Subject: Spraying drones for our district crews

We are the plant protection service of a farming province. Our district crews treat small, steep and wet fields where tractors can't go. We are preparing a tender for 300 battery-powered spraying hexacopters a year.

Each aircraft carries 10 litres and sprays 1 to 1.5 litres a minute. One charge must give at least 10 minutes in the air while the tank empties. Take-off mass must stay below 25 kg, the limit of our pilots' permits. If one motor fails, the aircraft should come down under control. No more than 0.2 litres may stay in the tank when it flies 10 degrees nose down.

Our field pads allow 2.1 m across the turning propellers. For the road, each aircraft with its propellers must go into our cases, 700 x 700 x 850 mm inside. Two people in work gloves should have it ready within ten minutes. Our chargers take six-cell lithium-polymer packs, so it has to fly on those.

It works outdoors in the wet and in its own spray drift. The airframe must stand -10 to 70 °C. Pilots will sometimes abort and land with a full tank, at up to 0.5 m/s.

We want a sound middle-class machine: price counts as much as durability in our scoring. District workshops will repair it with hand tools, so worn or broken parts must be replaceable singly.

We expect a maker with machining, sheet metal, plastics and electronics assembly in house or close by, and the usual suppliers of castings, mouldings, tube, springs, rubber, surface treatment, motors, pumps and radio equipment.

# The design

**What the brief fixes**

The aircraft weighs 13.7 kg with packs and an empty tank, so it takes off at 23.7 kg. That is 232 N, or 39 N a rotor. Motor failure sets the harder case. The rotor opposite the dead one must be throttled back to keep balance, so four rotors carry 232 N, or 58 N each. I size rotors and arms for 80 N, which leaves 38% in hand to keep level.

**1. Propellers of 610 mm, with room left in the case**

Motors stand about 650 mm from the centre. The tips are about 1,900 mm across and clear their neighbours by about 36 mm. Propellers of 559 mm would give only 62 N each at the motors' top speed of 5,700 rpm. With one motor out that is 4 × 62 = 248 N against 232 N, too little in hand to keep level. At equal pitch, thrust grows roughly with the cube of the diameter: 62 × (610/559)³ makes some 80 N. At the 2.1 m limit, 676 mm propellers would fit and save some power. Their arms would be 66 mm longer, which leaves only 49 mm of the case's height for padding.

Ideal hover power is 39^1.5/√(2 × 1.2 × 0.292) = 291 W a rotor. At an assumed efficiency of 0.65 that is 448 W, or 1.1 N m at 4,000 rpm. By the same sum, 80 N takes 1,315 W, or 2.2 N m at 5,700 rpm. The direct-drive motor is rated at 1.2 N m and peaks at 2.4. No reducer is needed.

**2. Two packs in series**

Two six-cell 12 Ah packs give 44.4 V. With motors and speed controllers at an assumed 85%, full hover then draws about 6 × 448/(0.85 × 44.4) = 71 A; in parallel it would be 142 A, with heavier leads. The motors' combined peak is 228 A, against 300 A from the packs (25 C) and 250 A through the plugs. There is no main fuse, because a blown one drops the aircraft. Pulling the plugs isolates everything.

**3. Arms that fold down**

Folded sideways, an arm about 510 mm long would run past the next pivot, only 192 mm away, where another arm lies in the same plane. Folded down, all six hang side by side. The price is that they reach about 130 mm below the feet, so the aircraft is lifted for folding.

Lift presses each arm socket against its bracket, so the lock never carries thrust. The moment is 80 N × 0.462 m = 37 N m. With contact about 20 mm above the pivot, stop and pivot each see some 1,850 N. The 6 mm pivot screw, in double shear, is at 1,850/(2 × 28.3) = 33 MPa.

The lock carries only the drooping arm: about 0.9 kg × 9.81 × 0.46 m = 4.1 N m, or some 200 N at 20 mm. A screwed collar would do, but is slow in gloves and can be left loose. I use a spring-loaded cross pin with a knob at each end. It wedges on a 5 degree ledge, less than the two faces' friction angles together (about 11 degrees at 0.1), so load does not drive it out. Spare slot takes up wear.

**4. Arm tubes and hub as one load path**

The tubes are 6061, 30 x 1 mm. At the socket's mouth the stress is 80 × 412/639 mm³ = 52 MPa. Dog-point screws at both ends hold the rotor axis upright even if a clamp slips.

The hub is two 2 mm phenolic laminate plates, 42 mm apart. At the bracket screws, 80 × 0.496 = 40 N m becomes 40/0.044 = 910 N of push and pull in the plates, shared by six screws in each. Phenolic insulates around the live wiring board and needs no mould. Aluminium sheet would be heavier and could short the board. Carbon laminate would be stiffer but dearer, and it conducts too.

**5. A tank that grows past the legs**

The legs stand on a 230 mm square. A plain box between them, 198 mm square inside, would have to be 255 mm deep for 10 litres and would lift the whole aircraft. Instead the tank is cross-shaped, 125 mm high, with the legs in its notches and a narrower nose between the folded front arms. The nose floor falls 12 degrees to a central funnel, so it still drains at 10 degrees nose down.

The tank rests on rubber sleeves on the rails, under foam pads. Its liquid sits forward to offset pump and nozzles at the tail. The estimated balance runs from 7 mm ahead of centre when full to 13 mm behind when empty.

**6. Spray from under the arms**

Four nozzles hang under the side and rear motor mounts, where the downwash carries the spray. A separate boom would be one more thing to fold. Four tips of 0.38 l/min give 1.52 l/min; the pump can give 2.6 and is driven at variable voltage.

**7. Legs for a full-tank landing**

Each leg is 18 x 2 mm aluminium tube, bent outward. At rest it carries 58 N at 131 mm, or 7.6 N m/363 mm³ = 21 MPa. Rails tie the four legs together and carry tank and pump.

**8. Wires and hoses through the folds**

Power and throttle leads pass over the lock pin, between the socket's ears and through the tube to the speed controller. The openings pass an XT60 plug, so an arm changes without soldering. Hoses are tied outside the tubes, with loops at the hinges. The GPS and compass sit on a mast, 182 mm above the deck and away from the main leads.

**Making, at 300 aircraft a year**

- Plates, walls, pump tray: routed laminate with round-ended slots and reliefs at the tabs.
- Brackets, sockets, mounts, rail corners: milled 6061, with inside corners that suit ordinary cutters.
- Knobs, adapters, clamps, stems, standoffs: turned 6061.
- Mount covers: laser-cut 5052, flat.
- Tank: rotomoulded HDPE, the only piece that earns a mould. It needs even walls and generous radii.
- Arm tubes and rails: sawn and drilled in jigs. Legs: bent tube.
- Bought: motors, speed controllers, propellers, pump, nozzles, fittings, packs, avionics.

**Assembly and service**

1. Screw leg sockets, brackets and standoffs to the bottom plate; fit the locks, board and avionics.
2. Build each arm on the bench. Enter the dog screws before tightening the clamps.
3. Pin the arms on and plug them in; stand the walls in their slots; close with the top plate.
4. Build rails, pump, tank and legs as one undercarriage and push it into the leg sockets.
5. Add hoses, mast, hatch and packs. Fit the propellers last.

The wiring board lifts out through the 168 mm opening under the battery plate. An arm comes off with one pivot screw, its power and throttle plugs under the same plate and, where it sprays, its hose.

**Check against the brief**

The model that follows doesn't yet have the folding propellers, the tank's baffles, the board sockets on leads and the plugs in pack link and phase wires that are called for below; all of them hold up its release.

- 10 litres: estimated 10.3 to the filler's rim without baffles, which may take up no more than 0.3; to be tested by filling.
- Below 25 kg: met as modelled, 23.7 kg. Folding propellers, baffles, socket leads and plugs have to share the 1.3 kg left; their mass is still to be estimated.
- 1 to 1.5 l/min: the upper end is met by the tips' rating, 1.52 l/min; the lower end, with the pump slowed, is to be tested.
- 10 minutes: 533 Wh × 0.85/2,450 W = 11.1 minutes at the estimated mean power; to be tested. If the added parts use up the whole 1.3 kg, only about 10 remain, so they must be kept lighter. Hovering full throughout gives only 12 × 0.85/71 h = 8.6 minutes.
- One motor out: 4 × 80 = 320 N against 232 N, by estimate, which leaves 38% in hand to keep level. At 58 N each the motors run at about 1.6 N m, above their rating, and heading control suffers; to be tested. The rotors left can turn the aircraft freely one way only, so the flight controller must be set to let it turn.
- Residue: estimated under 0.1 litre without baffles; to be tested with them.
- 2.1 m: met, 1.90 m.
- Case: met with propellers off, at about 560 mm across and 735 mm high; open with folded propellers on. Each aircraft needs four foam blocks (not modelled yet), 60 mm square and 190 mm high, to be glued into the case under its feet. The arms then hang about 57 mm clear of the floor, since the feet sink into the foam on the road, and 58 mm stay free above.
- Ten minutes to ready: missed. The propellers travel off, and their twelve screws go in with liquid thread lock, which takes longer than that to set. The propellers must fold and stay on the arms; they will cost more, the fit in the case has to be worked out with them on, and the ten minutes must be timed with two people in gloves.
- Six-cell packs: met in flight, with two in series; missed for charging. The link between them has no plug, so a six-cell charger can't reach both power leads of one pack. It needs a plug like those of the main leads.
- Wet and drift: to be tested. The hub is open beside each hinge, so the board must be varnished once it is soldered, with sockets and terminals masked; the floor has weep holes. It must not be hosed down.
- -10 to 70 °C: to be tested, above all the loaded tank when hot. Packs must travel cool.
- Landing at 0.5 m/s: legs estimated elastic to 0.9 m/s with all four feet down together; landing on one or two has to be worked out, and both are to be tested.
- Single replacement with hand tools: met for most screwed pieces, missed for motors, speed controllers, single packs and the wiring board's sockets; pressed bushes need a vice, and a burnt socket on the wiring board means a new board. Changing a motor or speed controller takes soldering, as their phase wires have no plugs; these must be added, with room for them in the mount. The board's sockets must go on short leads screwed to the board, which takes room in the hub; whether the arm leads keep their slack for folding has to be checked.
- Price: not costed.
- Durability: not shown; the life of hinges, arms and hub has to be worked out and tested.

Two more trade-offs remain. The tank has no baffle, so sloshing is left to the flight controller. That could bring a part-full aircraft down on someone, so safe part-full flight counts as missed, and the tank must get moulded-in baffles. Their shape has to be worked out for rotomoulding; the tank's volume and residue then have to be estimated again. Phenolic plates are softer than carbon, so vibration at the gyros needs measuring. So does the GPS mast's: it rings near 40 Hz, and the rotors turn at only 50 Hz in an empty hover.

design.py (build123d, millimetres) builds the pieces and their assembly, and ends with product, the parts list, where each made piece names the folder of its shop programs. Its other words: bodies: what moves as one, the first standing still; joins: how the copies of a body hold; joints: a tree, each at 0 in the pose drawn; stops: copies that meet at the end of a range; springs: their two ends; cables: drawn only; order: each copy with the way it comes from, and how far; show: about six seconds of the product at work; carries: the load of its use; yearly: how many are made in a year; spec: the ratings, loads, sizes and flows of such a product; drives: what moves each axis; tools: tool points with their payload; balances: it walks, flies, swims or balances. Part 1 of 3:

FILE: design.py
"""Crop-spraying hexacopter, 10 litres: six folding arms on a plate hub, with tank, pump and four pressure nozzles."""

import functools
import math

from build123d import *


CUT = Mode.SUBTRACT
PITCH = {3: 0.5, 4: 0.7, 5: 0.8, 6: 1}
CLEAR = {3: 3.4, 4: 4.5}
LEAD_IN = 0.5
R_FINE, R_SMALL, R_LARGE = 2.7, 3.2, 4.2  # inside corners of milled pieces

# Hub. The nose points to +y; the arms are numbered clockwise from the front left.
BEARINGS = (120, 60, 0, 300, 240, 180)
ARMS, NOSE_ARMS, SPRAY_ARMS = range(6), (0, 1), (2, 3, 4, 5)
SIDES = (30, 90, 150, 210, 330)  # the plain walls
REAR = 270
PLATE_T, HUB_GAP, HUB_Z = 2, 42, 362
FLOOR_Z = HUB_Z + PLATE_T
ROOF_Z = FLOOR_Z + HUB_GAP
DECK_Z = ROOF_Z + PLATE_T
HUB_TIP = 181
PLATE_EAR = ((172.5, 41.2), (176, 36), (HUB_TIP, 17))  # the rim beside an arm: along it, across it
WALL_R, WALL_L = 165, 112
TAB_L, TAB_AT, TAB_PLAY, TAB_LEAD = 20, 32, 0.2, 1
FITTED_HOLE, WEEP_D, WEEP_R = 3.2, 5, 150  # close holes in the floor set the brackets; weep holes drain it
WALL_SLOT = (-24, 3, 26, 9)  # across, up, length, width
STANDOFF_D, STANDOFF_THREAD = 6, 8
RIM_POST_R, HATCH_POST_R, POST_BEARINGS = 156, 90, (30, 150, 210, 330)
OPENING_D, HATCH_D = 168, 200  # the wiring board lifts out through the opening
GROMMET_HOLE = 12
TOP_GROMMET, LOW_GROMMETS = (30, 124), ((-32, -142), (32, -142))

# Folding joint, about its pivot: x outward, z up.
PIVOT_R, PIVOT_Z, DIHEDRAL = 192, 376, 4.5
FOLD = 90 + DIHEDRAL
PIVOT_D, PIVOT_GRIP, PIVOT_SEAT_D = 6, 30, 12
BRACKET_BACK, BRACKET_W, CHEEK_T = -56, 32, 6
BRACKET_LOW, BRACKET_TOP, CHEEK_TOP = FLOOR_Z - PIVOT_Z, ROOF_Z - PIVOT_Z, 26
FORK_W = BRACKET_W - 2 * CHEEK_T
STOP_X, NOSE_FROM, NOSE_R = 9, -13, 11
BRACKET_SCREWS = [(x, s * (BRACKET_W - CHEEK_T) / 2) for x in (-51, -34, -17) for s in (1, -1)]
BRACKET_THREAD = 7
WEB_BACK, WEB_FRONT, WEB_TOP = -49, -41, 17
CHEEK_WINDOWS = ((-25.5, 21, 9, 6), (-18, 2, 10, 8))  # x, z, length, height
CHEEK_EYE, CHEEK_EYE_D = (1, 18), 3
LOCK_X, LOCK_Z, LOCK_D, LOCK_TRAVEL, LOCK_PLAY = -20, 12, 6, 7, 0.15
WEDGE, LOCK_FLAT, LOCK_SPARE = 5, 2.5, 2.5  # slope of the ledge; the pin's flat from its axis; spare slot, which takes up 0.2 of tolerance and wear
LOCK_L = BRACKET_W + 0.4
GUIDE_D, GUIDE_L, GUIDE_HOLE, GUIDE_SEAT = 4, 30, 4.2, 2.1  # a shoulder screw through spring and web keeps the pin square
KNOB_D, KNOB_L, PIN_THREAD, KNOB_RECESS = 9, 13, 8, (6, 4)
SPRING_D, SPRING_WIRE, SPRING_FREE = 6, 0.6, 24
SPRING_L = LOCK_X - LOCK_D / 2 - WEB_FRONT
AXIS_UP, SOCKET_D, SOCKET_END, SOCKET_FLOOR = 8, 36, 50, 12
EAR_W, EAR_GAP, EAR_R, EAR_TOP, LEDGE, EAR_BELLY = 17.8, 10, 7, 21, 3.5, (-17, -1)
BUSH_D, BUSH_L, BUSH_FLANGE, BUSH_T = 8, 4, 12, 1
LUG_W, LUG_LOW, LUG_FROM, LUG_SCREWS, LUG_SCREW_Z, LUG_SEAT = 12, -17, 24, (30, 44), -12.5, 5.5
SLIT, SEAT_D, KEY_X, KEY_HOLE, KEY_DOG, SET_SCREW_L = 1.5, 6.5, 25, 2.1, 1, 4
WIRE_WAY = (11, 22, EAR_GAP)  # height of its middle, length, width: an XT60 plug passes

# Arm and motor mount, about the point where the motor's axis meets the tube's.
TUBE_D, TUBE_WALL, TUBE_L, TUBE_PLAY = 30, 1, 399, 0.15
TUBE_END_ROOM = 0.5  # the dog screws alone place the tube: its sawn ends stay off the floors
TUBE_FROM = SOCKET_FLOOR + TUBE_END_ROOM
KEY_TOP = TUBE_D / 2 - KEY_DOG + SET_SCREW_L
MOTOR_X = 462
MOUNT_W, MOUNT_TOP, MOUNT_LOW, MOUNT_END, MOUNT_WALL, MOUNT_DECK = 48, 15, -13.5, 44, 2.5, 3
TAPER_FROM, MOUNT_BACK, MOUNT_BACK_W = -27, -48, 40
COLLAR_D, COLLAR_END, COLLAR_FLOOR = 35, -82, TUBE_FROM + TUBE_L + TUBE_END_ROOM - MOTOR_X
COLLAR_KEY_X = COLLAR_FLOOR - (KEY_X - SOCKET_FLOOR)  # two dog screws set the rotor's axis upright and keep the mount on its tube
WING_W, WING_T, WING_SCREW = 47, 10, (-74, 20)
SAW_D, SAW_END = 40, (-68, 33)
POST_X, POST_Y, POST_R = 42.5, 20.5, 4.5
COVER_SCREWS = [(x, s * y) for x, y in ((POST_X, POST_Y), (-41, 14)) for s in (1, -1)]
COVER_T, COVER_THREAD = 2, 7.5
BAY_BACK, BAY_W, WIRE_BORE = -45, 20, 19  # the speed controller's lead passes with its XT60 plug on
VENTS, VENT_PITCH, VENT_MID, VENT_W, VENT_H, VENT_Z, VENT_FLOOR = 9, 7, 6, 3.5, 18, 1, 18.5
NOTCH_W, NOTCH_H = 22, 5
PHASE_X, PHASE_HOLE, SHAFT_HOLE = 26, 11, 20
ESC, ESC_X, ESC_PAD_T = (50, 32, 13), 10, 1

# Motor 6215 and propeller, from the motor's mounting face.
MOTOR_D, MOTOR_H, MOTOR_PCD, BELL_PCD, SHAFT_D = 74, 41, 32, 20, 10
STATOR_D, STACK, STACK_Z, STATOR_BORE, TEETH, POLES = 62, 15, 13, 26, 24, 28
BALL_RACE, RACE_Z = (10, 19, 5), (2, 25)  # bearing 6800
ADAPTER_D, ADAPTER_H, STUD_D, STUD_PLAY, STUD_L = 29, 13, 8, 0.04, 8.5
PILOT_DEPTH, ADAPTER_SEAT, ADAPTER_BORE = 5, 7, 6
CW, CCW = -1, 1  # seen from above
HANDS = (CW, CCW) * 3
DOWEL_D, DOWEL_L, DOWEL_ROOM = 3, 16, 4  # they stand on the motor's bell
DOWEL_R = {CW: 8, CCW: 11}  # a propeller of the other hand, or upside down, does not seat
PROP_D, PROP_HUB_D, PROP_HUB_T, CHORD_Z, EDGE_LAND = 610, 29, 6, 2.2, 0.8
BLADE = (  # radius, chord, leading edge ahead of the axis, thickness, angle: 24 x 8.5 inch
    (6, 22, 11, 5, 0), (16, 22, 11, 5, 0), (28, 26, 12, 5, 8), (44, 37, 16, 4.8, 17), (62, 47, 20, 4.4, 21), (85, 54, 22, 4, 19.5),
    (115, 53, 22, 3.6, 16.5), (161, 48, 20, 3, 12.5), (207, 40, 16, 2.5, 10), (248, 33, 13, 2.1, 8.5), (277, 26, 10, 1.7, 7.5), (294, 20, 7, 1.4, 7), (PROP_D / 2, 10, 1, 1.2, 7))
AEROFOIL = ((0, 0), (0.08, 0.55), (0.3, 1), (0.65, 0.66), (1, 0))  # share of the chord, share of the thickness
PROP_CLAMP_D, PROP_CLAMP_T, PROP_SCREW_R, PROP_THREAD = 28, 3, 9, 8.5
BLADE_ANGLES = (71, 28, 114, 14, 174, 143)

# Nozzle, from the underside of the mount's cover.
NOZZLE_X = -30
STEM_D, STEM_FLANGE, STEM_NECK, STEM_L, STEM_STUD, STUD_PITCH, STEM_SCREW_R = 28, 7, 16, 12, 11, 1, 10.5
INLET_Z, INLET_END, NOZZLE_L = -7, 61, 57
HOSE_D, SUCTION_D, SUCTION_BORE, HOSE_IN, COLLET_H = 8, 12, 8, 12, 2.5

# Landing gear.
LEG_AT, LEG_D, LEG_WALL, LEG_TOP = 115, 18, 2, 358
LEG_DROP, LEG_BEND, LEG_RADIUS, LEG_SPLAY = 195, 48, 80, 39
LEGS = ((1, 1), (-1, 1), (-1, -1), (1, -1))
FOOT_D, FOOT_BORE, FOOT_L, FOOT_SOLE = 21, 17.5, 20, 5
LEG_SIN, LEG_COS = math.sin(math.radians(LEG_BEND)), math.cos(math.radians(LEG_BEND))
LEG_SHIN = round((LEG_TOP - LEG_DROP - (LEG_RADIUS + FOOT_D / 2 - FOOT_SOLE) * LEG_SIN - FOOT_SOLE) / LEG_COS, 1)
CUP_D, CUP_L, CUP_FLANGE, CUP_SCREW_R, CUP_LOBE, CUP_LOBES = 25, 24, 6, 18, 9, (90, 180, 270)
LEG_SCREW_DOWN, LEG_SCREW_SEAT = 16, 12.2
RAIL_Z, RAIL_D, RAIL_WALL, RAIL_FLOOR, RAIL_KEY, RAIL_SEAT = 220, 16, 1, 13, 23, 10
RAIL_L = 2 * (LEG_AT - RAIL_FLOOR) - 1
CORNER_W, CORNER_H, BOSS_D, BOSS_END = 25, 22, 21, 32
CORNER_LUG, CORNER_LUG_W, CORNER_SCREW_X = -23, 10, -19
LEG_KEY_HOLE = 3.2  # a screw in each corner enters it, sets the leg's height and splay, and carries the tank; the second hole serves the other side
SLEEVE_D, SLEEVE_BORE, SLEEVE_L, SLEEVE_X = 24, 15.6, 12, 76

# Tank.
TANK_LOW, TANK_TOP, TANK_WALL = RAIL_Z + SLEEVE_D / 2, 357, 3
TANK_W, TANK_L, TANK_BELLY, TANK_CORNER, TANK_NOTCH, TANK_SHOULDER, TANK_HEEL = 204, 300, 254, 26, 9, 24, 18
TANK_NOSE, TANK_NOSE_W = 280, 154  # the front holds the rest of the 10 litres, between the folded nose arms
CHIN_Y, CHIN_SLOPE, CHIN_BEND = 128, 12, 60  # its floor falls to the funnel, also in forward flight
LOAD_Y = 34  # the liquid's centre offsets pump and nozzles at the tail: the aircraft balances 7 ahead of the middle when full, 13 behind it when empty
BREATHER_Y, BREATHER_HOLE = 195, 12  # lets out the air above the spout's root
FUNNEL_D, FUNNEL_FOOT, FUNNEL_Z, FUNNEL_KNEE = 196, 64, 200, (88, 214)
FILLER_Y, SPOUT_W, SPOUT_TOP, SPOUT_ROOT, SPOUT_LIP, SPOUT_EDGE = -210, 56, 331, (272, 318), 308, 5
NECK_D, NECK_L, NECK_BORE, STRAINER_D = 37, 19, 32, 28
NECK_THREAD_D, NECK_PITCH, NECK_CREST, NECK_FLANK, NECK_FIRST, NECK_PLAY = 40, 4, 1.2, 15, -14, 0.4
CAP_D, CAP_H, CAP_ROOF, CAP_RELIEF, CAP_GROOVE, CAP_MOUTH = 47, 22, 3, (41, 11, 17), 1.5, 1.8
GASKET_T, GASKET_SQUEEZE, GASKET_GRIP = 2, 0.3, 0.6
CAP_RIM = GASKET_T - GASKET_SQUEEZE + CAP_ROOF - CAP_H
CAP_FIRST = NECK_FIRST - CAP_RIM - 2 * NECK_PITCH
SPIGOT_D, SPIGOT_BORE, SPIGOT_L, BARB_D, BARB_TIP, BARB_L = 8.4, 5, 14, 9.2, 7.6, 3.5
TANK_PAD, TANK_PAD_Y = (110, 30, 7), 85  # squeezed to 5

# Pump, about the rear rail and tilted with its tray.
PUMP_TILT, PUMP_Y, PUMP_Z = 30, -10, -52
PUMP_D, PUMP_BACK, PUMP_FACE, HEAD_END, HEAD_W, PORT_X, PORT_OUT = 57, -78, 10, 60, 56, 44, 40
PUMP_FEET = [(x, PUMP_Y + s * 26) for x in (-59, -6) for s in (1, -1)]
PUMP_FOOT_D, PUMP_FOOT_H, PUMP_BASE_T = 14, 8, 2
CLAMP_X, CLAMP_W, CLAMP_R, CLAMP_L, CLAMP_LOW, CLAMP_EAR, CLAMP_SCREW = (-44, -21), 10, 10.5, 40, -11, 7, 16
TRAY, TRAY_MID, TRAY_Z = (70, 70), (-32.5, PUMP_Y), CLAMP_LOW - PLATE_T
PORT_THREAD, PORT_PITCH, PORT_DEPTH, PORT_STUD, NIPPLE_HEX = 13.16, 1.337, 9, 7, (16, 5)  # G1/4
NIPPLE_END = PORT_OUT + NIPPLE_HEX[1]
FITTING_REACH, OUTLET_RISE, OUTLET_SWING, BEND_OUT = 21, 17, 30, 101
TEE_AT, SPLITTER_Z, SPLITTER_H, SPLITTER_PITCH, SPLITTER_BEARING = (18, -172, 222), 270, 36, 14, 53

# Electrics.
PACK, PACK_EDGE, PACK_PAD = (43, 204, 86), 6, (100, 170, 1.5)  # six wide 12 Ah cells on edge: 2.05 g/cm3, 350 Wh/l
HATCH_Z = DECK_Z + PLATE_T
PACK_Z = HATCH_Z + PACK_PAD[2]
STRAP_W, STRAP_T, STRAP_Y = 22, 1.5, 45
PLUG_X, PLUG_Y, PLUG_D, PLUG_H, PLUG_HOLE = 12, -119, 15, 35, 16
INLET_FLANGE, INLET_DEPTH, INLET_NUT = (18, 1.5), 23, (19, 3)
BULLET_D, BULLET_SUNK, SHROUD_L, PLUS_NOSE, MINUS_NOSE = 8, 4, 16, 12, 11
BOARD_FLAT, BOARD_T, BOARD_POST_R, BOARD_POST_H = 72, 2, 70, 10
BOARD_Z = FLOOR_Z + BOARD_POST_H
BOARD_TOP = BOARD_Z + BOARD_T
XT60_R, XT60_PITCH, XT60_W, XT60_H = 62, 7.2, 15.6, 8.2  # XT60PW
XT30_PITCH, PIN_HOLE = 5, 2.7
THROTTLE_AT, OUTLET_AT, HEADER_Y = (53, 0), (8.5, 66), 45
TERMINAL_Y, TERMINAL_D, TERMINAL_H, TERMINAL_HOLE = -55, 13, 10, 10
LUG_PALM, LUG_T, LUG_REACH, LUG_TUBE, LUG_BARREL, MAIN_LEAD = 12, 2, 24, 7.5, 11, 7.5  # cable lug 16 mm2, M6
CONTROLLER, CONTROLLER_PAD_T = (54, 72, 16), 3
MODULES = {"power": (90, 112, (34, 46, 14), (12, -16)), "receiver": (150, 122, (30, 44, 12), (-14,)),
           "link": (210, 122, (32, 52, 13), (11, 19)), "pump": (330, 122, (38, 56, 16), (13, -13, -21))}  # bearing, radius, size, sockets
MODULE_PORT_Z = 8
LIGHT, LIGHT_Z = (31, 31, 9), 386
GPS_Y, GPS_D, GPS_H, GPS_Z = 133, 65, 12, 590
MAST_D, MAST_IN, MAST_SCREW = 6, 22, 16  # it rings near 40 Hz, under the rotors' 50 to 95
MAST_FLAT, MAST_FLAT_L = 2.5, 5  # the set screws bear on two flats, which hold the compass's heading
BASE_D, BASE_H, BASE_SHOULDER, BASE_TIP, BASE_T, BASE_SCREW_R, BASE_TOE = 15, 34, 21, 10, 2.5, 16, 8
DISH_D, DISH_T, DISH_BOSS, DISH_H, DISH_IN, DISH_SCREW = 46, 2, 14, 15, 11, 4
HEAD_SCREWS, HEAD_THREAD = ((-16, -8), (16, -8)), 5  # off the middle, so that the head goes on one way
MAST_Z = DECK_Z + BASE_H - MAST_IN
MAST_L = GPS_Z - DISH_H + DISH_IN - MAST_Z
MAST_FLATS = (DECK_Z + MAST_SCREW - MAST_Z, MAST_L - DISH_IN + DISH_SCREW)
ANTENNA_D, ANTENNA_Z, ANTENNA_GRIP, WHIP_L, ANTENNA_BEARING = 9, 205, 42, 124, -25
LEAD_PLUG_D, LEAD_PLUG_L, LEAD_PLUG_AT, LEAD_PLUG_LEAN = 6.5, 48, (46, -154, 237), -7
TIE_W, TIE_T, MAST_TIES = 3.6, 1.2, (475, 545)
ARM_TIES = ((2, 85, 0), (3, 70, 120), (3, 280, 60), (4, 70, -120), (4, 280, -60), (5, 95, 0))  # arm, place along it, turn from below; a rear hose lies high at the root, for a wide loop when folded


def polar(r, degrees):
    return r * math.cos(math.radians(degrees)), r * math.sin(math.radians(degrees))


ALONG = {"X": Rot(0, 90, 0), "-X": Rot(0, -90, 0), "Y": Rot(-90, 0, 0), "-Y": Rot(90, 0, 0), "Z": Rot(0, 0, 0), "-Z": Rot(180, 0, 0)}


def rod(d, start, end, axis="Z", mode=Mode.ADD):
    """A cylinder between two stations along an axis, at each current location."""
    with Locations(ALONG[axis] * Pos(0, 0, (start + end) / 2)):
        Cylinder(d / 2, abs(end - start), mode=mode)


def bore(d, start, end, axis="Z"):
    rod(d, start, end, axis, CUT)


def lead_in(d, at, axis="Z", size=LEAD_IN):
    """The chamfer at the mouth of a hole that opens along the axis."""
    with Locations(ALONG[axis] * Pos(0, 0, at - size / 2)):
        Cone(d / 2, d / 2 + size, size, mode=CUT)


def tapped(d, at, depth, axis="Z"):
    """A blind thread that opens along the axis, with its core drilled three pitches deeper."""
    bore(d, at, at - depth, axis)
    bore(d - PITCH[d], at, at - depth - 3 * PITCH[d], axis)


def block(x, y, z, mode=Mode.ADD):
    with Locations((sum(x) / 2, sum(y) / 2, sum(z) / 2)):
        Box(abs(x[1] - x[0]), abs(y[1] - y[0]), abs(z[1] - z[0]), mode=mode)


def both(width):
    return -width / 2, width / 2


def outline(*points, plane=Plane.XZ):
    """A polygon, by default the half section (radius, height) of a round piece; a third number rounds that corner."""
    with BuildSketch(plane, mode=Mode.PRIVATE) as sketch:
        with BuildLine():
            Polyline(*(p[:2] for p in points), close=True)
        make_face()
        for p in points:
            if len(p) > 2:
                fillet(sketch.vertices().sort_by_distance((*p[:2], 0))[0], p[2])
    return sketch.sketch


def on_circle(sketch, r, centre=(0, 0)):
    """The corners at which something else meets a circle of the sketch."""
    near = lambda v: abs(math.dist((v.X, v.Y), centre) - r) < 1e-3
    ends = [Vector(v) for e in sketch.edges().filter_by(GeomType.LINE) for v in e.vertices()]
    return [v for v in sketch.vertices() if near(v) and any((Vector(v) - e).length < 1e-4 for e in ends)]


def ring(outer, inner, start, end, axis="Z"):
    with BuildPart() as piece:
        rod(outer, start, end, axis)
        bore(inner, start, end, axis)
    return piece.part


def slab(size, corner=2, edge=0):
    with BuildPart() as piece:
        with BuildSketch():
            RectangleRounded(*size[:2], corner)
        extrude(amount=size[2])
        if edge:
            fillet(piece.edges().group_by(Axis.Z)[-1], edge)
    return piece.part


# Places.
HINGE = [Rot(0, 0, b) * Pos(PIVOT_R, 0, PIVOT_Z) for b in BEARINGS]
LOCK = [h * Pos(LOCK_X, 0, LOCK_Z) * ALONG["Y"] for h in HINGE]
ARM = [h * Rot(0, -DIHEDRAL, 0) for h in HINGE]
TUBE = [a * Pos(0, 0, AXIS_UP) for a in ARM]
MOUNT = [t * Pos(MOTOR_X, 0, 0) for t in TUBE]
COVER = [m * Pos(0, 0, MOUNT_LOW - COVER_T) for m in MOUNT]
STEM = [c * Pos(NOZZLE_X, 0, 0) for c in COVER]
NOZZLE = [s * Pos(0, 0, -STEM_L) for s in STEM]
MOTOR = [m * Pos(0, 0, MOUNT_TOP) for m in MOUNT]
ROTOR = [m * Rot(0, 0, a) for m, a in zip(MOTOR, BLADE_ANGLES)]
ADAPTER = [r * Pos(0, 0, MOTOR_H) for r in ROTOR]
PROP = [a * Pos(0, 0, ADAPTER_H) for a in ADAPTER]
LEG = [Pos(sx * LEG_AT, sy * LEG_AT) * Rot(0, 0, sy * (LEG_SPLAY if sx > 0 else 180 - LEG_SPLAY)) for sx, sy in LEGS]
LEG_END = Pos(LEG_RADIUS, 0, -LEG_DROP) * Rot(0, -LEG_BEND, 0) * Pos(-LEG_RADIUS, 0, -LEG_SHIN)
CORNER = [Pos(sx * LEG_AT, sy * LEG_AT, RAIL_Z) * Rot(180 * (sy > 0), 180 * (sx > 0), 0) * Rot(180, 0, -90) for sx, sy in LEGS]
RAIL_BOLTS = (Pos(RAIL_KEY, 0) * ALONG["-Y"], Pos(0, RAIL_KEY) * ALONG["-X"])  # in a corner, heads outward
RAIL = [Rot(0, 0, a) * Pos(0, -LEG_AT, RAIL_Z) for a in (0, 180, 90, 270)]  # rear, front, right, left
CRADLE = RAIL[0] * Rot(-PUMP_TILT, 0, 0)
PUMP = CRADLE * Pos(0, PUMP_Y, PUMP_Z)
FILLER = Pos(0, FILLER_Y, SPOUT_TOP + NECK_L) * Rot(0, 0, 90)
DRAIN = Pos(0, 0, FUNNEL_Z - NECK_L) * ALONG["-Z"] * Rot(0, 0, 90)
CAP_ON = Pos(0, 0, CAP_RIM)
INLET = PUMP * Pos(PORT_X, 0, 0) * ALONG["Y"]
OUTLET = PUMP * Pos(PORT_X, -PORT_OUT - OUTLET_RISE, 0) * Rot(0, OUTLET_SWING, 0)
BEND_AT = (INLET * Pos(0, 0, BEND_OUT)).position
CROSS_WAY = Vector(BEND_AT.X, BEND_AT.Y, 0)
ELBOW = Location(Plane((0, 0, BEND_AT.Z), CROSS_WAY, (0, 0, 1)))
BEND_UP = (INLET.position - BEND_AT).normalized()
BEND = Location(Plane(BEND_AT, BEND_UP * CROSS_WAY.dot(BEND_UP) - CROSS_WAY, BEND_UP))
BEND_LEGS = (ALONG["Z"], Rot(0, BEND_UP.get_angle(-CROSS_WAY), 0))
ELBOW_LEGS, TEE_LEGS = (ALONG["Z"], ALONG["X"]), (ALONG["Z"], ALONG["X"], ALONG["-X"])
MOUTH = Pos(0, 0, FITTING_REACH)
FITTING_D = HOSE_D + 6
SPLITTER_OFF = (LEG_D + FITTING_D) / 2
SPLITTER_LEG = [Pos(s * LEG_AT, -LEG_AT, SPLITTER_Z) * Rot(0, 0, -90 + s * (90 - SPLITTER_BEARING)) for s in (1, -1)]
SPLITTER = [p * Pos(SPLITTER_OFF, 0, 0) for p in SPLITTER_LEG]
SPLITTER_MOUTHS = (ALONG["-Z"], *(Pos(0, y, SPLITTER_H) for y in both(SPLITTER_PITCH)))
ANTENNA_LEG = Pos(-LEG_AT, -LEG_AT, ANTENNA_Z) * Rot(0, 0, ANTENNA_BEARING)
ANTENNA = Pos((ANTENNA_LEG * Pos((LEG_D + ANTENNA_D) / 2, 0, 0)).position)
PUMP_PLUG = Pos(LEAD_PLUG_AT) * Rot(0, LEAD_PLUG_LEAN, 0)
MODULE = {name: Rot(0, 0, b) * Pos(r, 0, FLOOR_Z) for name, (b, r, *_) in MODULES.items()}
WALL = lambda b: Rot(0, 0, b + 90) * Pos(0, PLATE_T / 2 - WALL_R, FLOOR_Z + HUB_GAP / 2) * Rot(90, 0, 0)
BRACKET_HOLES = [Rot(0, 0, b) * Pos(PIVOT_R + x, y) for b in BEARINGS for x, y in BRACKET_SCREWS]
RIM_POSTS = [Pos(*polar(RIM_POST_R, b)) for b in (*SIDES, REAR)]
HATCH_POSTS = [Pos(*polar(HATCH_POST_R, b)) for b in POST_BEARINGS]
BOARD_POSTS = [Pos(*polar(BOARD_POST_R, b)) for b in POST_BEARINGS]
CUP_HOLES = [leg * Pos(*polar(CUP_SCREW_R, a)) for leg in LEG for a in CUP_LOBES]
WEEP_HOLES = [Pos(*polar(WEEP_R, b + s * 20)) for b in (0, 180) for s in (1, -1)] + [Pos(*polar(WEEP_R, b + s * 5)) for b in (90, REAR) for s in (1, -1)]
QUARTERS = (45, 135, 225, 315)
GPS_HOLES = [Pos(0, GPS_Y) * Pos(*polar(BASE_SCREW_R, a)) for a in QUARTERS]
PLUGS = [Pos(x, PLUG_Y) for x in (-PLUG_X, PLUG_X)]
TERMINALS = [Pos(x, TERMINAL_Y) for x in (-PLUG_X, PLUG_X)]


def hub_plate(screws, holes):
    with BuildPart() as plate:
        ear = [*((x, -y) for x, y in PLATE_EAR), *PLATE_EAR[::-1]]
        rim = [(Rot(0, 0, b) * Pos(*p)).position for b in sorted(BEARINGS) for p in ear]
        with BuildSketch() as sketch:
            Polygon(*rim, align=None)
            fillet(sketch.vertices(), 8)
            with PolarLocations(WALL_R, 6, 30), GridLocations(0, 2 * TAB_AT, 1, 2):
                SlotCenterToCenter(TAB_L, PLATE_T + TAB_PLAY, rotation=90, mode=CUT)
            with Locations(*RIM_POSTS, *HATCH_POSTS, *screws):
                Circle(CLEAR[3] / 2, mode=CUT)
            for d, places in holes:
                with Locations(*places):
                    Circle(d / 2, mode=CUT)
        extrude(amount=PLATE_T)
    return plate.part


def make_top_plate():
    return hub_plate(BRACKET_HOLES + GPS_HOLES, [(OPENING_D, [(0, 0)]), (PLUG_HOLE, PLUGS), (GROMMET_HOLE, [TOP_GROMMET])])


def make_bottom_plate():
    return hub_plate(CUP_HOLES + BOARD_POSTS, [(FITTED_HOLE, BRACKET_HOLES), (GROMMET_HOLE, LOW_GROMMETS), (WEEP_D, WEEP_HOLES)])


def make_battery_plate():
    with BuildPart() as plate:
        with BuildSketch():
            Circle(HATCH_D / 2)
            with Locations(*HATCH_POSTS):
                Circle(CLEAR[3] / 2, mode=CUT)
            with GridLocations(2 * PACK[0] + 2 * STRAP_T, 2 * STRAP_Y, 2, 2):
                SlotCenterToCenter(STRAP_W, 2 * STRAP_T, rotation=90, mode=CUT)
        extrude(amount=PLATE_T)
    return plate.part


def hub_wall(slotted):
    with BuildPart() as wall:
        with BuildSketch() as sketch:
            Rectangle(WALL_L, HUB_GAP)
            with GridLocations(2 * TAB_AT, 0, 2, 1):
                Rectangle(TAB_L, HUB_GAP + 2 * PLATE_T)
                with GridLocations(TAB_L + 2.4, HUB_GAP, 2, 2):
                    Circle(1.2, mode=CUT)  # reliefs at the tabs' roots
            chamfer([v for v in sketch.vertices() if abs(v.Y) > HUB_GAP / 2 + PLATE_T - 0.01], TAB_LEAD)
            if slotted:
                with Locations(WALL_SLOT[:2]):
                    SlotOverall(*WALL_SLOT[2:], mode=CUT)
        extrude(amount=PLATE_T)
    return wall.part


def make_hub_wall():
    return hub_wall(False)


def make_rear_wall():
    return hub_wall(True)


def make_standoff():
    with BuildPart() as post:
        rod(STANDOFF_D, 0, HUB_GAP)
        chamfer(post.edges().filter_by(GeomType.CIRCLE), 0.3)
        tapped(3, HUB_GAP, STANDOFF_THREAD)
        tapped(3, 0, STANDOFF_THREAD, "-Z")
    return post.part


# Folding joint. Lift presses the socket against the cheeks' ends; the spring wedges the lock pin between the ears' sloping ledge and the top of its slots.
# The arm is raised a little, both knobs are pushed in together, and the arm is lowered by hand. Pin and guide are greased; the knobs go on with thread lock.
# The folded arms reach below the feet: the aircraft travels in its case, with the propellers off.
def make_hinge_bracket():
    stop = lambda z: STOP_X / math.cos(math.radians(DIHEDRAL)) - z * math.tan(math.radians(DIHEDRAL))
    with BuildPart() as bracket:
        cheek = outline((BRACKET_BACK, BRACKET_LOW), (NOSE_FROM, BRACKET_LOW), (-9, -STOP_X, R_LARGE), (stop(-STOP_X), -STOP_X, NOSE_R), (stop(CHEEK_TOP), CHEEK_TOP, 1),
                        (-7, CHEEK_TOP, R_LARGE), (-11, BRACKET_TOP), (BRACKET_BACK, BRACKET_TOP))
        extrude(cheek, BRACKET_W / 2, both=True)
        with BuildSketch():
            with Locations((WEB_FRONT + 35, 0), (WEB_BACK - 35, 0)):
                RectangleRounded(70, FORK_W, R_LARGE)
        extrude(amount=HUB_GAP, both=True, mode=CUT)
        block((BRACKET_BACK, 0), both(FORK_W), (WEB_TOP, BRACKET_TOP), CUT)  # the wires pass over the web
        with BuildSketch(Plane.XZ):
            with Locations((LOCK_X + (LOCK_SPARE - LOCK_TRAVEL) / 2, LOCK_Z - LOCK_PLAY / 2)):
                SlotOverall(LOCK_SPARE + LOCK_TRAVEL + LOCK_D, LOCK_D + LOCK_PLAY)
            for x, z, length, height in CHEEK_WINDOWS:
                with Locations((x, z)):
                    RectangleRounded(length, height, R_FINE)
            with Locations(CHEEK_EYE):
                Circle(CHEEK_EYE_D / 2)
            Circle(PIVOT_D / 2)
        extrude(amount=BRACKET_W, both=True, mode=CUT)
        for side in ("Y", "-Y"):
            bore(PIVOT_SEAT_D, PIVOT_GRIP / 2, BRACKET_W, side)
            lead_in(PIVOT_D, PIVOT_GRIP / 2, side, 0.3)
        with Locations((0, 0, LOCK_Z)):
            bore(GUIDE_HOLE, WEB_BACK, WEB_FRONT, "X")
        with Locations(*BRACKET_SCREWS):
            tapped(3, BRACKET_TOP, BRACKET_THREAD)
            tapped(3, -BRACKET_LOW, BRACKET_THREAD, "-Z")
    return bracket.part


def make_arm_socket():
    opened = lambda x, z: tuple(Vector(x, z).rotate(Axis.Z, -DIHEDRAL))[:2]  # from the bracket's frame, with the arm open
    ledge = lambda x: LOCK_Z - LOCK_FLAT / math.cos(math.radians(WEDGE)) + (x - LOCK_X) * math.tan(math.radians(WEDGE))
    tip, heel, chin = LOCK_X - LEDGE, LOCK_X + LOCK_SPARE + 5, polar(EAR_R, 245)
    with BuildPart() as socket:
        with BuildSketch(Plane.XZ):
            with BuildLine():
                FilletPolyline(opened(tip, ledge(tip)), opened(heel, ledge(heel)), opened(heel, LOCK_Z + 4), radius=R_SMALL)
                Polyline(opened(heel, LOCK_Z + 4), (-3, EAR_TOP), (STOP_X, EAR_TOP), (STOP_X, -EAR_R), (0, -EAR_R))
                RadiusArc((0, -EAR_R), chin, EAR_R)
                Polyline(chin, opened(*EAR_BELLY), opened(tip, ledge(tip) - 1.5), opened(tip, ledge(tip)))  # the ramp that cams the pin aside
            make_face()
        extrude(amount=EAR_W / 2, both=True)
        block((tip, STOP_X), both(EAR_GAP), both(3 * EAR_TOP), CUT)
        bore(BUSH_D, *both(EAR_W), "Y")
        for side in ("Y", "-Y"):
            lead_in(BUSH_D, EAR_W / 2, side, 0.3)
        with BuildSketch(Plane.YZ.offset(LUG_FROM)) as section:
            with Locations((0, AXIS_UP)):
                Circle(SOCKET_D / 2)
            with Locations((0, LUG_LOW / 2)):
                RectangleRounded(LUG_W, -LUG_LOW, 0.5)
            fillet(on_circle(section, SOCKET_D / 2, (0, AXIS_UP)), R_LARGE)
        extrude(amount=SOCKET_END - LUG_FROM)
        with BuildSketch(Plane.YZ.offset(STOP_X)) as shoulders:  # they land on the cheeks when the arm is folded
            with Locations((0, AXIS_UP)):
                Circle(SOCKET_D / 2)
            RectangleRounded(BRACKET_W, 2 * EAR_R, 1)
            fillet(on_circle(shoulders, SOCKET_D / 2, (0, AXIS_UP)), R_LARGE)
        extrude(amount=SOCKET_FLOOR - STOP_X)
        with Locations((0, 0, AXIS_UP)):
            rod(SOCKET_D, SOCKET_FLOOR, LUG_FROM, "X")
            bore(TUBE_D + TUBE_PLAY, SOCKET_FLOOR, SOCKET_END, "X")
            lead_in(TUBE_D + TUBE_PLAY, SOCKET_END, "X")
        with BuildSketch(Plane.YZ.offset(STOP_X)):
            with Locations((0, WIRE_WAY[0])):
                RectangleRounded(WIRE_WAY[2], WIRE_WAY[1], R_LARGE)
        extrude(amount=SOCKET_FLOOR - STOP_X, mode=CUT)
        block((STOP_X, SOCKET_END), both(SLIT), (LUG_LOW, AXIS_UP - TUBE_D / 2 + 1), CUT)
        with Locations(*((x, 0, LUG_SCREW_Z) for x in LUG_SCREWS)):
            bore(SEAT_D, LUG_SEAT, SOCKET_D, "Y")
            bore(CLEAR[3], 0, LUG_W, "Y")
            bore(3, -LUG_W, 0, "Y")
        with Locations((KEY_X, 0, AXIS_UP)):
            bore(3, *both(SOCKET_D + 1), "Y")
    return socket.part


def make_lock_pin():
    with BuildPart() as pin:
        end, r = LOCK_L / 2, LOCK_D / 2
        half = [(r, end - 0.3), (r - 0.3, end), (2, end), (2, end + PIN_THREAD - LEAD_IN), (2 - LEAD_IN, end + PIN_THREAD), (0, end + PIN_THREAD)]
        revolve(outline(*((x, -z) for x, z in half[::-1]), *half), Axis.Z)
        with Locations(Rot(0, 0, -WEDGE)):
            block(both(LOCK_D), (LOCK_FLAT, LOCK_D), both(FORK_W), CUT)  # lies flat on the ledge
        bore(GUIDE_HOLE, GUIDE_SEAT, LOCK_D, "-X")
        bore(3, -LOCK_D, LOCK_D, "X")
    return pin.part


def make_lock_guide():
    with BuildPart() as screw:  # shoulder screw 4 x 30, M3
        rod(7, GUIDE_L, GUIDE_L + 3)
        chamfer(screw.edges().group_by(Axis.Z)[-1], 0.3)
        extrude(hexagon(2, GUIDE_L + 3), -1.8, mode=CUT)
        rod(GUIDE_D - 0.02, 0, GUIDE_L)
        rod(3, -4, 0)
        chamfer(screw.edges().group_by(Axis.Z)[0], 0.35)
    return screw.part


def make_lock_knob():
    with BuildPart() as knob:
        rod(KNOB_D, 0, KNOB_L)
        chamfer(knob.edges().filter_by(GeomType.CIRCLE), LEAD_IN)
        bore(4, 0, KNOB_L)
        bore(CLEAR[4], 0, 2)  # clears the thread's run-out
        bore(KNOB_RECESS[0], KNOB_L - KNOB_RECESS[1], KNOB_L)
    return knob.part


def make_lock_spring():
    return ring(SPRING_D, SPRING_D - 2 * SPRING_WIRE, 0, SPRING_L)


def make_pivot_bush():
    with BuildPart() as bush:
        rod(BUSH_D + 0.04, BUSH_T - BUSH_L, 0)  # pressed into a reamed H7 seat
        chamfer(bush.edges().group_by(Axis.Z)[0], 0.3)
        rod(BUSH_FLANGE, 0, BUSH_T)
        bore(PIVOT_D + 0.04, -BUSH_L, BUSH_L)
    return bush.part


def make_pivot_screw():
    with BuildPart() as screw:  # ISO 7379, 6 x 30, M5
        rod(10, PIVOT_GRIP, PIVOT_GRIP + 4.5)
        chamfer(screw.edges().group_by(Axis.Z)[-1], 0.4)
        extrude(hexagon(3, PIVOT_GRIP + 4.5), -2.4, mode=CUT)
        rod(PIVOT_D - 0.02, 0, PIVOT_GRIP)
        rod(5, -9.5, 0)
        chamfer(screw.edges().group_by(Axis.Z)[0], LEAD_IN)
    return screw.part


def make_arm_tube():
    with BuildPart() as tube:
        add(ring(TUBE_D, TUBE_D - 2 * TUBE_WALL, TUBE_FROM, TUBE_FROM + TUBE_L, "X"))
        with Locations((KEY_X, 0, 0)):
            bore(KEY_HOLE, *both(TUBE_D + 1), "Y")
        with Locations((MOTOR_X + COLLAR_KEY_X, 0, 0)):
            bore(KEY_HOLE, *both(TUBE_D + 1))
    return tube.part


def mount_plan():
    with BuildSketch(mode=Mode.PRIVATE) as plan:
        half = [(MOUNT_BACK, MOUNT_BACK_W / 2), (TAPER_FROM, MOUNT_W / 2), (MOUNT_END, MOUNT_W / 2)]
        Polygon(*((x, -y) for x, y in half), *half[::-1], align=None)
        for y in (POST_Y, -POST_Y):
            with Locations((POST_X, y)):
                Circle(POST_R)
            fillet(on_circle(plan, POST_R, (POST_X, y)), R_LARGE)
    return plan.sketch


def make_motor_mount():
    ceiling = MOUNT_TOP - MOUNT_DECK
    with BuildPart() as mount:
        extrude(Plane.XY.offset(MOUNT_LOW) * mount_plan(), MOUNT_TOP - MOUNT_LOW)
        with BuildSketch(Plane.YZ.offset(COLLAR_END)) as section:
            Circle(COLLAR_D / 2)
            Rectangle(WING_W, WING_T)
            fillet(on_circle(section, COLLAR_D / 2), R_LARGE)
        extrude(amount=MOUNT_BACK - COLLAR_END)
        block((MOUNT_BACK, TAPER_FROM), both(WING_W), both(WING_T))
        with BuildSketch(Plane.XY.offset(MOUNT_LOW)) as room:  # the speed controller's room and the wires' bay
            with Locations(((TAPER_FROM + MOUNT_END) / 2, 0)):
                Rectangle(MOUNT_END - TAPER_FROM - 2 * MOUNT_WALL, MOUNT_W - 2 * MOUNT_WALL)
            with Locations((BAY_BACK / 2, 0)):
                Rectangle(-BAY_BACK, BAY_W)
            with Locations((POST_X, POST_Y), (POST_X, -POST_Y)):
                Circle(POST_R, mode=CUT)
            fillet(room.vertices(), R_LARGE)
        extrude(amount=ceiling - MOUNT_LOW, mode=CUT)
        bore(TUBE_D + TUBE_PLAY, COLLAR_END, COLLAR_FLOOR, "X")
        lead_in(TUBE_D + TUBE_PLAY, -COLLAR_END, "-X")
        bore(WIRE_BORE, COLLAR_FLOOR, TAPER_FROM, "X")
        with Locations(*((SAW_END[0] - SAW_D / 2, s * SAW_END[1]) for s in (1, -1))):
            Box(SAW_D, SAW_D, SLIT, mode=CUT)
            with Locations((SAW_D / 2, 0)):
                bore(SAW_D, *both(SLIT))
        for side in (1, -1):
            with BuildSketch(Plane.XZ.offset(side * VENT_FLOOR)):
                with Locations((VENT_MID, VENT_Z)), GridLocations(VENT_PITCH, 0, VENTS, 1):
                    SlotOverall(VENT_H, VENT_W, rotation=90)
            extrude(amount=side * MOUNT_W, mode=CUT)
        block((MOUNT_END - 2 * MOUNT_WALL, MOUNT_END + 1), both(NOTCH_W), (MOUNT_LOW, MOUNT_LOW + NOTCH_H), CUT)
        bore(SHAFT_HOLE, ceiling, MOUNT_TOP)
        with PolarLocations(MOTOR_PCD / 2, 4, 45):
            bore(CLEAR[4], ceiling, MOUNT_TOP)
        with Locations((PHASE_X, 0)):
            bore(PHASE_HOLE, ceiling, MOUNT_TOP)
        with Locations(*COVER_SCREWS):
            tapped(3, -MOUNT_LOW, COVER_THREAD, "-Z")
        with Locations(*((WING_SCREW[0], s * WING_SCREW[1]) for s in (1, -1))):
            bore(ADAPTER_BORE, -COLLAR_D, -WING_T / 2)
            bore(CLEAR[3], -WING_T, 0)
            bore(3, 0, WING_T)
        with Locations((COLLAR_KEY_X, 0)):
            bore(3, *both(COLLAR_D + 1))
    return mount.part


def make_mount_cover():
    with BuildPart() as cover:
        extrude(mount_plan(), COVER_T)
        with Locations(*COVER_SCREWS, (NOZZLE_X - STEM_SCREW_R, 0), (NOZZLE_X + STEM_SCREW_R, 0)):
            bore(CLEAR[3], 0, COVER_T)
    return cover.part


def make_speed_controller():
    return slab(ESC, 3, 1.5)


def make_thermal_pad():
    return slab((*ESC[:2], ESC_PAD_T), 3)


# Motor: one bought unit.
def make_motor_base():
    _, race_d, race_w = BALL_RACE
    top = RACE_Z[1] + race_w
    with BuildPart() as base:
        revolve(outline((race_d / 2, 0), (31, 0), (35, 4), (35, 7), (33, 7), (31, 3), (20, 3), (20, 7), (STATOR_BORE / 2, 7), (STATOR_BORE / 2, top), (race_d / 2, top),
                        (race_d / 2, RACE_Z[1]), (race_d / 2 - 1, RACE_Z[1]), (race_d / 2 - 1, RACE_Z[0] + race_w), (race_d / 2, RACE_Z[0] + race_w)), Axis.Z)
        with PolarLocations(MOTOR_PCD / 2, 4, 45):
            bore(4, 0, 7)
        with PolarLocations(PHASE_X, 8):
            bore(9, 0, 7)  # air inlets; the leads pass one
    return base.part


def make_motor_stator():
    with BuildPart() as stator:
        with BuildSketch(Plane.XY.offset(STACK_Z)):
            Circle(STATOR_D / 2)
            with PolarLocations(STATOR_D / 2 - 4, TEETH, 180 / TEETH):
                Rectangle(10, 1, mode=CUT)
            Circle(STATOR_BORE / 2, mode=CUT)
        extrude(amount=STACK)
        with PolarLocations(STATOR_D / 2 - 5, TEETH):
            block(both(7), both(4.4), (STACK_Z - 3, STACK_Z + STACK + 3))  # the coils' ends
    return stator.part


def make_motor_magnets():
    with BuildPart() as magnets:
        with BuildSketch(Plane.XY.offset(STACK_Z)):
            Circle(MOTOR_D / 2 - 2.5)
            Circle(STATOR_D / 2 + 0.5, mode=CUT)
            with PolarLocations(STATOR_D / 2, POLES):
                Rectangle(5, 1.2, mode=CUT)
        extrude(amount=STACK)
    return magnets.part


def make_motor_bell():
    r, hub_z = MOTOR_D / 2, RACE_Z[1] + BALL_RACE[2]
    ribs = [p for z in range(11, 32, 3) for p in ((r, z), (r - 0.8, z + 0.7), (r, z + 1.4))]
    with BuildPart() as bell:
        revolve(outline((r - 2.5, 8), (r - 1, 8), (r, 9), *ribs, (r, 34), (r - 3, 36), (r - 3, MOTOR_H - 1), (r - 4, MOTOR_H), (SHAFT_D / 2, MOTOR_H),
                        (SHAFT_D / 2, hub_z), (6.3, hub_z), (6.3, 33), (14, 33), (14, 38.5), (r - 9, 38.5), (r - 9, 33), (r - 2.5, 33)), Axis.Z)
        with PolarLocations(r - 6, 12):
            block(both(10), both(9), (36.5, MOTOR_H), CUT)  # outlets of the centrifugal fan
        with PolarLocations(BELL_PCD / 2, 4, 45):
            bore(3, MOTOR_H - 7, MOTOR_H)
    return bell.part


def make_motor_shaft():
    with BuildPart() as shaft:
        rod(SHAFT_D, -1, MOTOR_H + PILOT_DEPTH - 1)
        chamfer(shaft.edges().filter_by(GeomType.CIRCLE), LEAD_IN)
        add(ring(SHAFT_D + 1, 9.6, RACE_Z[0] - 1.1, RACE_Z[0]), mode=CUT)  # DIN 471 groove
    return shaft.part


def make_motor_circlip():
    with BuildPart() as clip:
        add(ring(12.8, 9.6, RACE_Z[0] - 1, RACE_Z[0]))
        block((0, SHAFT_D), both(2), (0, RACE_Z[0]), CUT)
    return clip.part


def make_bearing_inner_ring():
    return ring(12.9, BALL_RACE[0], 0, BALL_RACE[2])


def make_bearing_outer_ring():
    return ring(BALL_RACE[1], 13, 0, BALL_RACE[2])


# Propeller and adapter. The stud centres the hub, two dowels key and drive it, and two locked screws clamp it under a plate.
def propeller_adapter(hand):
    with BuildPart() as adapter:
        rod(ADAPTER_D, 0, ADAPTER_H)
        chamfer(adapter.edges().group_by(Axis.Z)[-1], LEAD_IN)
        rod(STUD_D - STUD_PLAY, ADAPTER_H, ADAPTER_H + STUD_L)
        chamfer(adapter.edges().group_by(Axis.Z)[-1], LEAD_IN)
        bore(SHAFT_D + 0.03, 0, PILOT_DEPTH)
        lead_in(SHAFT_D + 0.03, 0, "-Z")
        with PolarLocations(BELL_PCD / 2, 4, 45):
            bore(CLEAR[3], 0, ADAPTER_H)
            bore(ADAPTER_BORE, ADAPTER_SEAT, ADAPTER_H)
        with PolarLocations(DOWEL_R[hand], 2, 90):
            bore(DOWEL_D - 0.02, 0, ADAPTER_H)
        with PolarLocations(PROP_SCREW_R, 2):
            tapped(4, ADAPTER_H, PROP_THREAD)
    return adapter.part


def make_propeller_adapter():
    return propeller_adapter(CW)


def make_propeller_adapter_ccw():
    return propeller_adapter(CCW)


def make_drive_dowel():
    with BuildPart() as dowel:
        rod(DOWEL_D, 0, DOWEL_L)
        chamfer(dowel.edges().filter_by(GeomType.CIRCLE), 0.3)
    return dowel.part


def blade_section(row, hand):
    r, chord, lead, thick, angle = row
    slope, depth = math.tan(math.radians(angle)), thick - EDGE_LAND
    skin = lambda side, share: [(hand * (lead - u * chord), CHORD_Z + (lead - u * chord) * slope + side * (EDGE_LAND / 2 + share * depth * t)) for u, t in AEROFOIL]
    above = 0.95 if angle else 0.7  # the working sections are nearly flat underneath
    back, face = skin(1, above), skin(-1, 1 - above)
    with BuildSketch(Plane.YZ.offset(r), mode=Mode.PRIVATE) as section:
        with BuildLine():
            for points in (back, face):
                add(Edge.make_spline([Vector(p) for p in points], parameters=[u**0.8 for u, _ in AEROFOIL]))
            Line(back[0], face[0])
            Line(back[-1], face[-1])
        make_face()
    return section.sketch


def propeller(hand):
    with BuildPart() as prop:
        blade = loft([blade_section(row, hand) for row in BLADE], mode=Mode.PRIVATE)
        with Locations(Rot(0, 0, 90)):
            add(revolve(outline((0, 0), (PROP_HUB_D / 2 - 0.3, 0), (PROP_HUB_D / 2, CHORD_Z), (PROP_HUB_D / 2 - 0.5, PROP_HUB_T), (0, PROP_HUB_T)), Axis.Z, mode=Mode.PRIVATE))
        with PolarLocations(0, 2):
            add(blade)
        bore(STUD_D, 0, PROP_HUB_T)
        with PolarLocations(PROP_SCREW_R, 2):
            bore(CLEAR[4], 0, PROP_HUB_T)
        with PolarLocations(DOWEL_R[hand], 2, 90):
            bore(DOWEL_D + 0.2, 0, DOWEL_ROOM)
    return prop.part


def make_propeller_cw():
    return propeller(CW)


def make_propeller_ccw():
    return propeller(CCW)


def make_propeller_clamp():
    with BuildPart() as clamp:
        rod(PROP_CLAMP_D, 0, PROP_CLAMP_T)
        chamfer(clamp.edges().group_by(Axis.Z)[-1], 2 * LEAD_IN)
        bore(STUD_D + 0.2, 0, PROP_CLAMP_T)
        with PolarLocations(PROP_SCREW_R, 2):
            bore(CLEAR[4], 0, PROP_CLAMP_T)
    return clamp.part


# Nozzle. The body goes on its stem with thread sealant, which sets with the union toward the hub. Each tip is set in its cap with the fan across the flight path.
def make_nozzle_stem():
    with BuildPart() as stem:
        rod(STEM_D, -STEM_FLANGE, 0)
        chamfer(stem.edges().group_by(Axis.Z)[0], LEAD_IN)
        rod(STEM_NECK, -STEM_L, 0)
        rod(STUD_D, -STEM_L - STEM_STUD, 0)
        chamfer(stem.edges().group_by(Axis.Z)[0], 0.8)
        with PolarLocations(STEM_SCREW_R, 2):
            bore(3, -STEM_FLANGE, 0)
    return stem.part


def make_nozzle_body():
    valve = Pos(0, 0, -13) * Rot(0, -129, 0)
    with BuildPart() as body:
        revolve(outline((0, 0), (14, 0, 1), (14, -13, 1), (9.5, -13), (10.5, -NOZZLE_L), (9, -NOZZLE_L), (9, -NOZZLE_L - 16), (0, -NOZZLE_L - 16)), Axis.Z)
        block(both(3), both(25), (-NOZZLE_L + 2, -12))  # ribs
        with Locations((0, 0, INLET_Z)):
            rod(11, 0, INLET_END - 15, "-X")
        with Locations(valve):  # the anti-drip valve, with its fluted cap
            rod(17, 0, 38)
            rod(23, 37, 54)
            rod(17, 54, 62)
            with PolarLocations(11.5, 8, 22.5):
                rod(3, 38, 53)
        bore(STUD_D, -STEM_STUD - 1, 0)  # a brass insert, M8 x 1
        bore(STUD_D + 1, -2, 0)
        with Locations((0, 0, INLET_Z)):
            bore(4, 8, INLET_END, "-X")
        with Locations(Pos(-13, 0, INLET_Z) * Rot(0, 140, 0)):
            bore(3.6, 0, 20)  # the liquid passes clear of the stud's thread
        bore(6, -NOZZLE_L - 16, -15)
    return body.part


def make_nozzle_union():
    with BuildPart() as union:
        rod(13, INLET_END - 15, INLET_END)
        extrude(hexagon(14, INLET_END - 13), 7)
        bore(4, 0, INLET_END)
        bore(HOSE_D, INLET_END - HOSE_IN, INLET_END)
    return union.part

def make_nozzle_cap():
    with BuildPart() as cap:
        revolve(outline((9, 0), (15.5, 0, 1), (15.5, -17), (12.5, -19), (12, -28, 2), (6, -28), (6, -22), (9, -22)), Axis.Z)
        with BuildSketch(Plane.YZ):
            with Locations((0, -12)), GridLocations(32, 0, 2, 1):
                RectangleRounded(11, 22, 3)
        extrude(amount=2.5, both=True)  # wings
        with PolarLocations(15, 2):
            block(both(4), both(14), (-13, -8), CUT)  # bayonet windows
    return cap.part


def make_nozzle_tip():
    with BuildPart() as tip:  # with its seal and screen
        revolve(outline((3, -16), (9, -16), (9, -22), (6, -22), (6, -30), (4, -34), (0.5, -34), (0.5, -31), (3, -29)), Axis.Z)
        block(both(1), both(14), (-34, -32), CUT)
    return tip.part


# Landing gear.
def make_leg():
    with BuildPart() as leg:
        with BuildLine(Plane.XZ) as path:
            drop = Line((0, 0), (0, -LEG_DROP))
            knee = JernArc(drop @ 1, drop % 1, LEG_RADIUS, LEG_BEND)
            Line(knee @ 1, knee @ 1 + (knee % 1) * LEG_SHIN)
        with BuildSketch():
            Circle(LEG_D / 2)
            Circle(LEG_D / 2 - LEG_WALL, mode=CUT)
        sweep(path=path.line)
        with Locations((0, 0, HUB_Z - LEG_SCREW_DOWN - LEG_TOP)):
            bore(CLEAR[3], *both(LEG_D + 1), "X")
        with Locations(*(Pos(0, 0, RAIL_Z - LEG_TOP) * Rot(0, 0, a) for a in (LEG_SPLAY, -LEG_SPLAY))):
            bore(LEG_KEY_HOLE, LEG_D / 4, LEG_D, "X")
    return leg.part


def make_foot_cap():
    with BuildPart() as foot:
        revolve(outline((0, -FOOT_SOLE), (FOOT_D / 2, -FOOT_SOLE, FOOT_SOLE), (FOOT_D / 2, FOOT_L - FOOT_SOLE - 4), (FOOT_D / 2 + 0.7, FOOT_L - FOOT_SOLE - 3),
                        (FOOT_D / 2 + 0.7, FOOT_L - FOOT_SOLE, 1), (FOOT_BORE / 2, FOOT_L - FOOT_SOLE), (FOOT_BORE / 2, 0), (0, 0)), Axis.Z)
    return foot.part


def make_leg_socket():
    with BuildPart() as cup:
        with BuildSketch() as flange:
            Circle(CUP_D / 2)
            with Locations(*(Rot(0, 0, a) * Pos(CUP_SCREW_R / 2, 0) for a in CUP_LOBES)):
                SlotCenterToCenter(CUP_SCREW_R, CUP_LOBE)
            fillet(on_circle(flange, CUP_D / 2), R_LARGE)
        extrude(amount=-CUP_FLANGE)
        rod(CUP_D, -CUP_L, 0)
        bore(LEG_D + TUBE_PLAY, -CUP_L, LEG_TOP - HUB_Z)
        lead_in(LEG_D + TUBE_PLAY, CUP_L, "-Z")
        with Locations(*(polar(CUP_SCREW_R, a) for a in CUP_LOBES)):
            bore(3, -CUP_FLANGE, 0)
        with Locations((0, 0, -LEG_SCREW_DOWN)):
            bore(SEAT_D, LEG_SCREW_SEAT, CUP_D, "X")
            bore(CLEAR[3], 0, CUP_D, "X")
            bore(3, -CUP_D, 0, "X")
    return cup.part


def make_rail_corner():
    half, lug = CORNER_W / 2, CORNER_LUG_W / 2
    with BuildPart() as corner:
        plan = outline((half, -half, 1), (half, half), (-half, half, 1), (-half, lug, R_SMALL), (CORNER_LUG, lug, 0.5), (CORNER_LUG, -lug, 0.5), (-half, -lug, R_SMALL), (-7, -half, 6), plane=Plane.XY)
        extrude(plan, CORNER_H / 2, both=True)
        for axis in ("X", "Y"):
            rod(BOSS_D, half, BOSS_END, axis)
            bore(RAIL_D + TUBE_PLAY, RAIL_FLOOR, BOSS_END, axis)
            lead_in(RAIL_D + TUBE_PLAY, BOSS_END, axis)
        bore(LEG_D + TUBE_PLAY, *both(CORNER_H))
        for side in ("Z", "-Z"):
            lead_in(LEG_D + TUBE_PLAY, CORNER_H / 2, side)
        block((CORNER_LUG, 0), both(SLIT), both(CORNER_H), CUT)
        with Locations((CORNER_SCREW_X, 0)):
            bore(CLEAR[3], 0, lug, "Y")
            bore(3, -lug, 0, "Y")
        bore(3, 0, half, "-Y")
        with Locations(*RAIL_BOLTS):
            bore(CLEAR[3], -BOSS_D, BOSS_D)
            for side in ("Z", "-Z"):
                bore(SEAT_D, RAIL_SEAT, BOSS_D, side)
    return corner.part


def make_tank_rail():
    with BuildPart() as rail:
        add(ring(RAIL_D, RAIL_D - 2 * RAIL_WALL, *both(RAIL_L), "X"))
        with GridLocations(2 * (LEG_AT - RAIL_KEY), 0, 2, 1):
            bore(CLEAR[3], *both(RAIL_D + 1), "Y")
    return rail.part


def make_rail_sleeve():
    return ring(SLEEVE_D, SLEEVE_BORE, *both(SLEEVE_L), "X")


def make_pump_tray():
    with BuildPart() as tray:
        with Locations(TRAY_MID):
            add(slab((*TRAY, PLATE_T), 6))
        with Locations(*PUMP_FEET):
            bore(CLEAR[4], 0, PLATE_T)
        with Locations(*((x, y) for x in CLAMP_X for y in both(2 * CLAMP_SCREW))):
            bore(CLEAR[3], 0, PLATE_T)
    return tray.part


def make_tray_clamp():
    end, toe = CLAMP_L / 2, CLAMP_LOW + CLAMP_EAR
    shoulder = (math.sqrt(CLAMP_R**2 - CLAMP_EAR**2), CLAMP_EAR)
    with BuildPart() as clamp:
        with BuildSketch(Plane.YZ) as section:
            with BuildLine():
                Polyline((-CLAMP_R, 0), (-CLAMP_R, toe), (-end, toe), (-end, CLAMP_LOW), (end, CLAMP_LOW), (end, CLAMP_EAR), shoulder)
                ThreePointArc(shoulder, (0, CLAMP_R), (-CLAMP_R, 0))
            make_face()
            fillet([section.vertices().sort_by_distance((*p, 0))[0] for p in (shoulder, (-CLAMP_R, toe))], R_SMALL)
            Circle((RAIL_D + TUBE_PLAY) / 2, mode=CUT)
        extrude(amount=CLAMP_W / 2, both=True)
        for side in ("X", "-X"):
            lead_in(RAIL_D + TUBE_PLAY, CLAMP_W / 2, side)
        block(both(CLAMP_W), (0, end), both(SLIT), CUT)
        with GridLocations(0, 2 * CLAMP_SCREW, 1, 2):
            bore(3, CLAMP_LOW, CLAMP_EAR)
        with Locations((0, CLAMP_SCREW)):
            bore(CLEAR[3], CLAMP_LOW, 0)
    return clamp.part


# Tank.
@functools.cache
def neck_turn(d, crest):
    """One turn of the necks' trapezoidal thread."""
    root = NECK_D / 2 - 0.5
    foot = crest + 2 * (d / 2 - root) * math.tan(math.radians(NECK_FLANK))
    section = outline((root, -foot / 2), (d / 2, -crest / 2), (d / 2, crest / 2), (root, foot / 2))
    with BuildPart() as turn:
        with BuildLine():
            Helix(NECK_PITCH, NECK_PITCH, d / 2)
        sweep(section, is_frenet=True)
    return turn.part
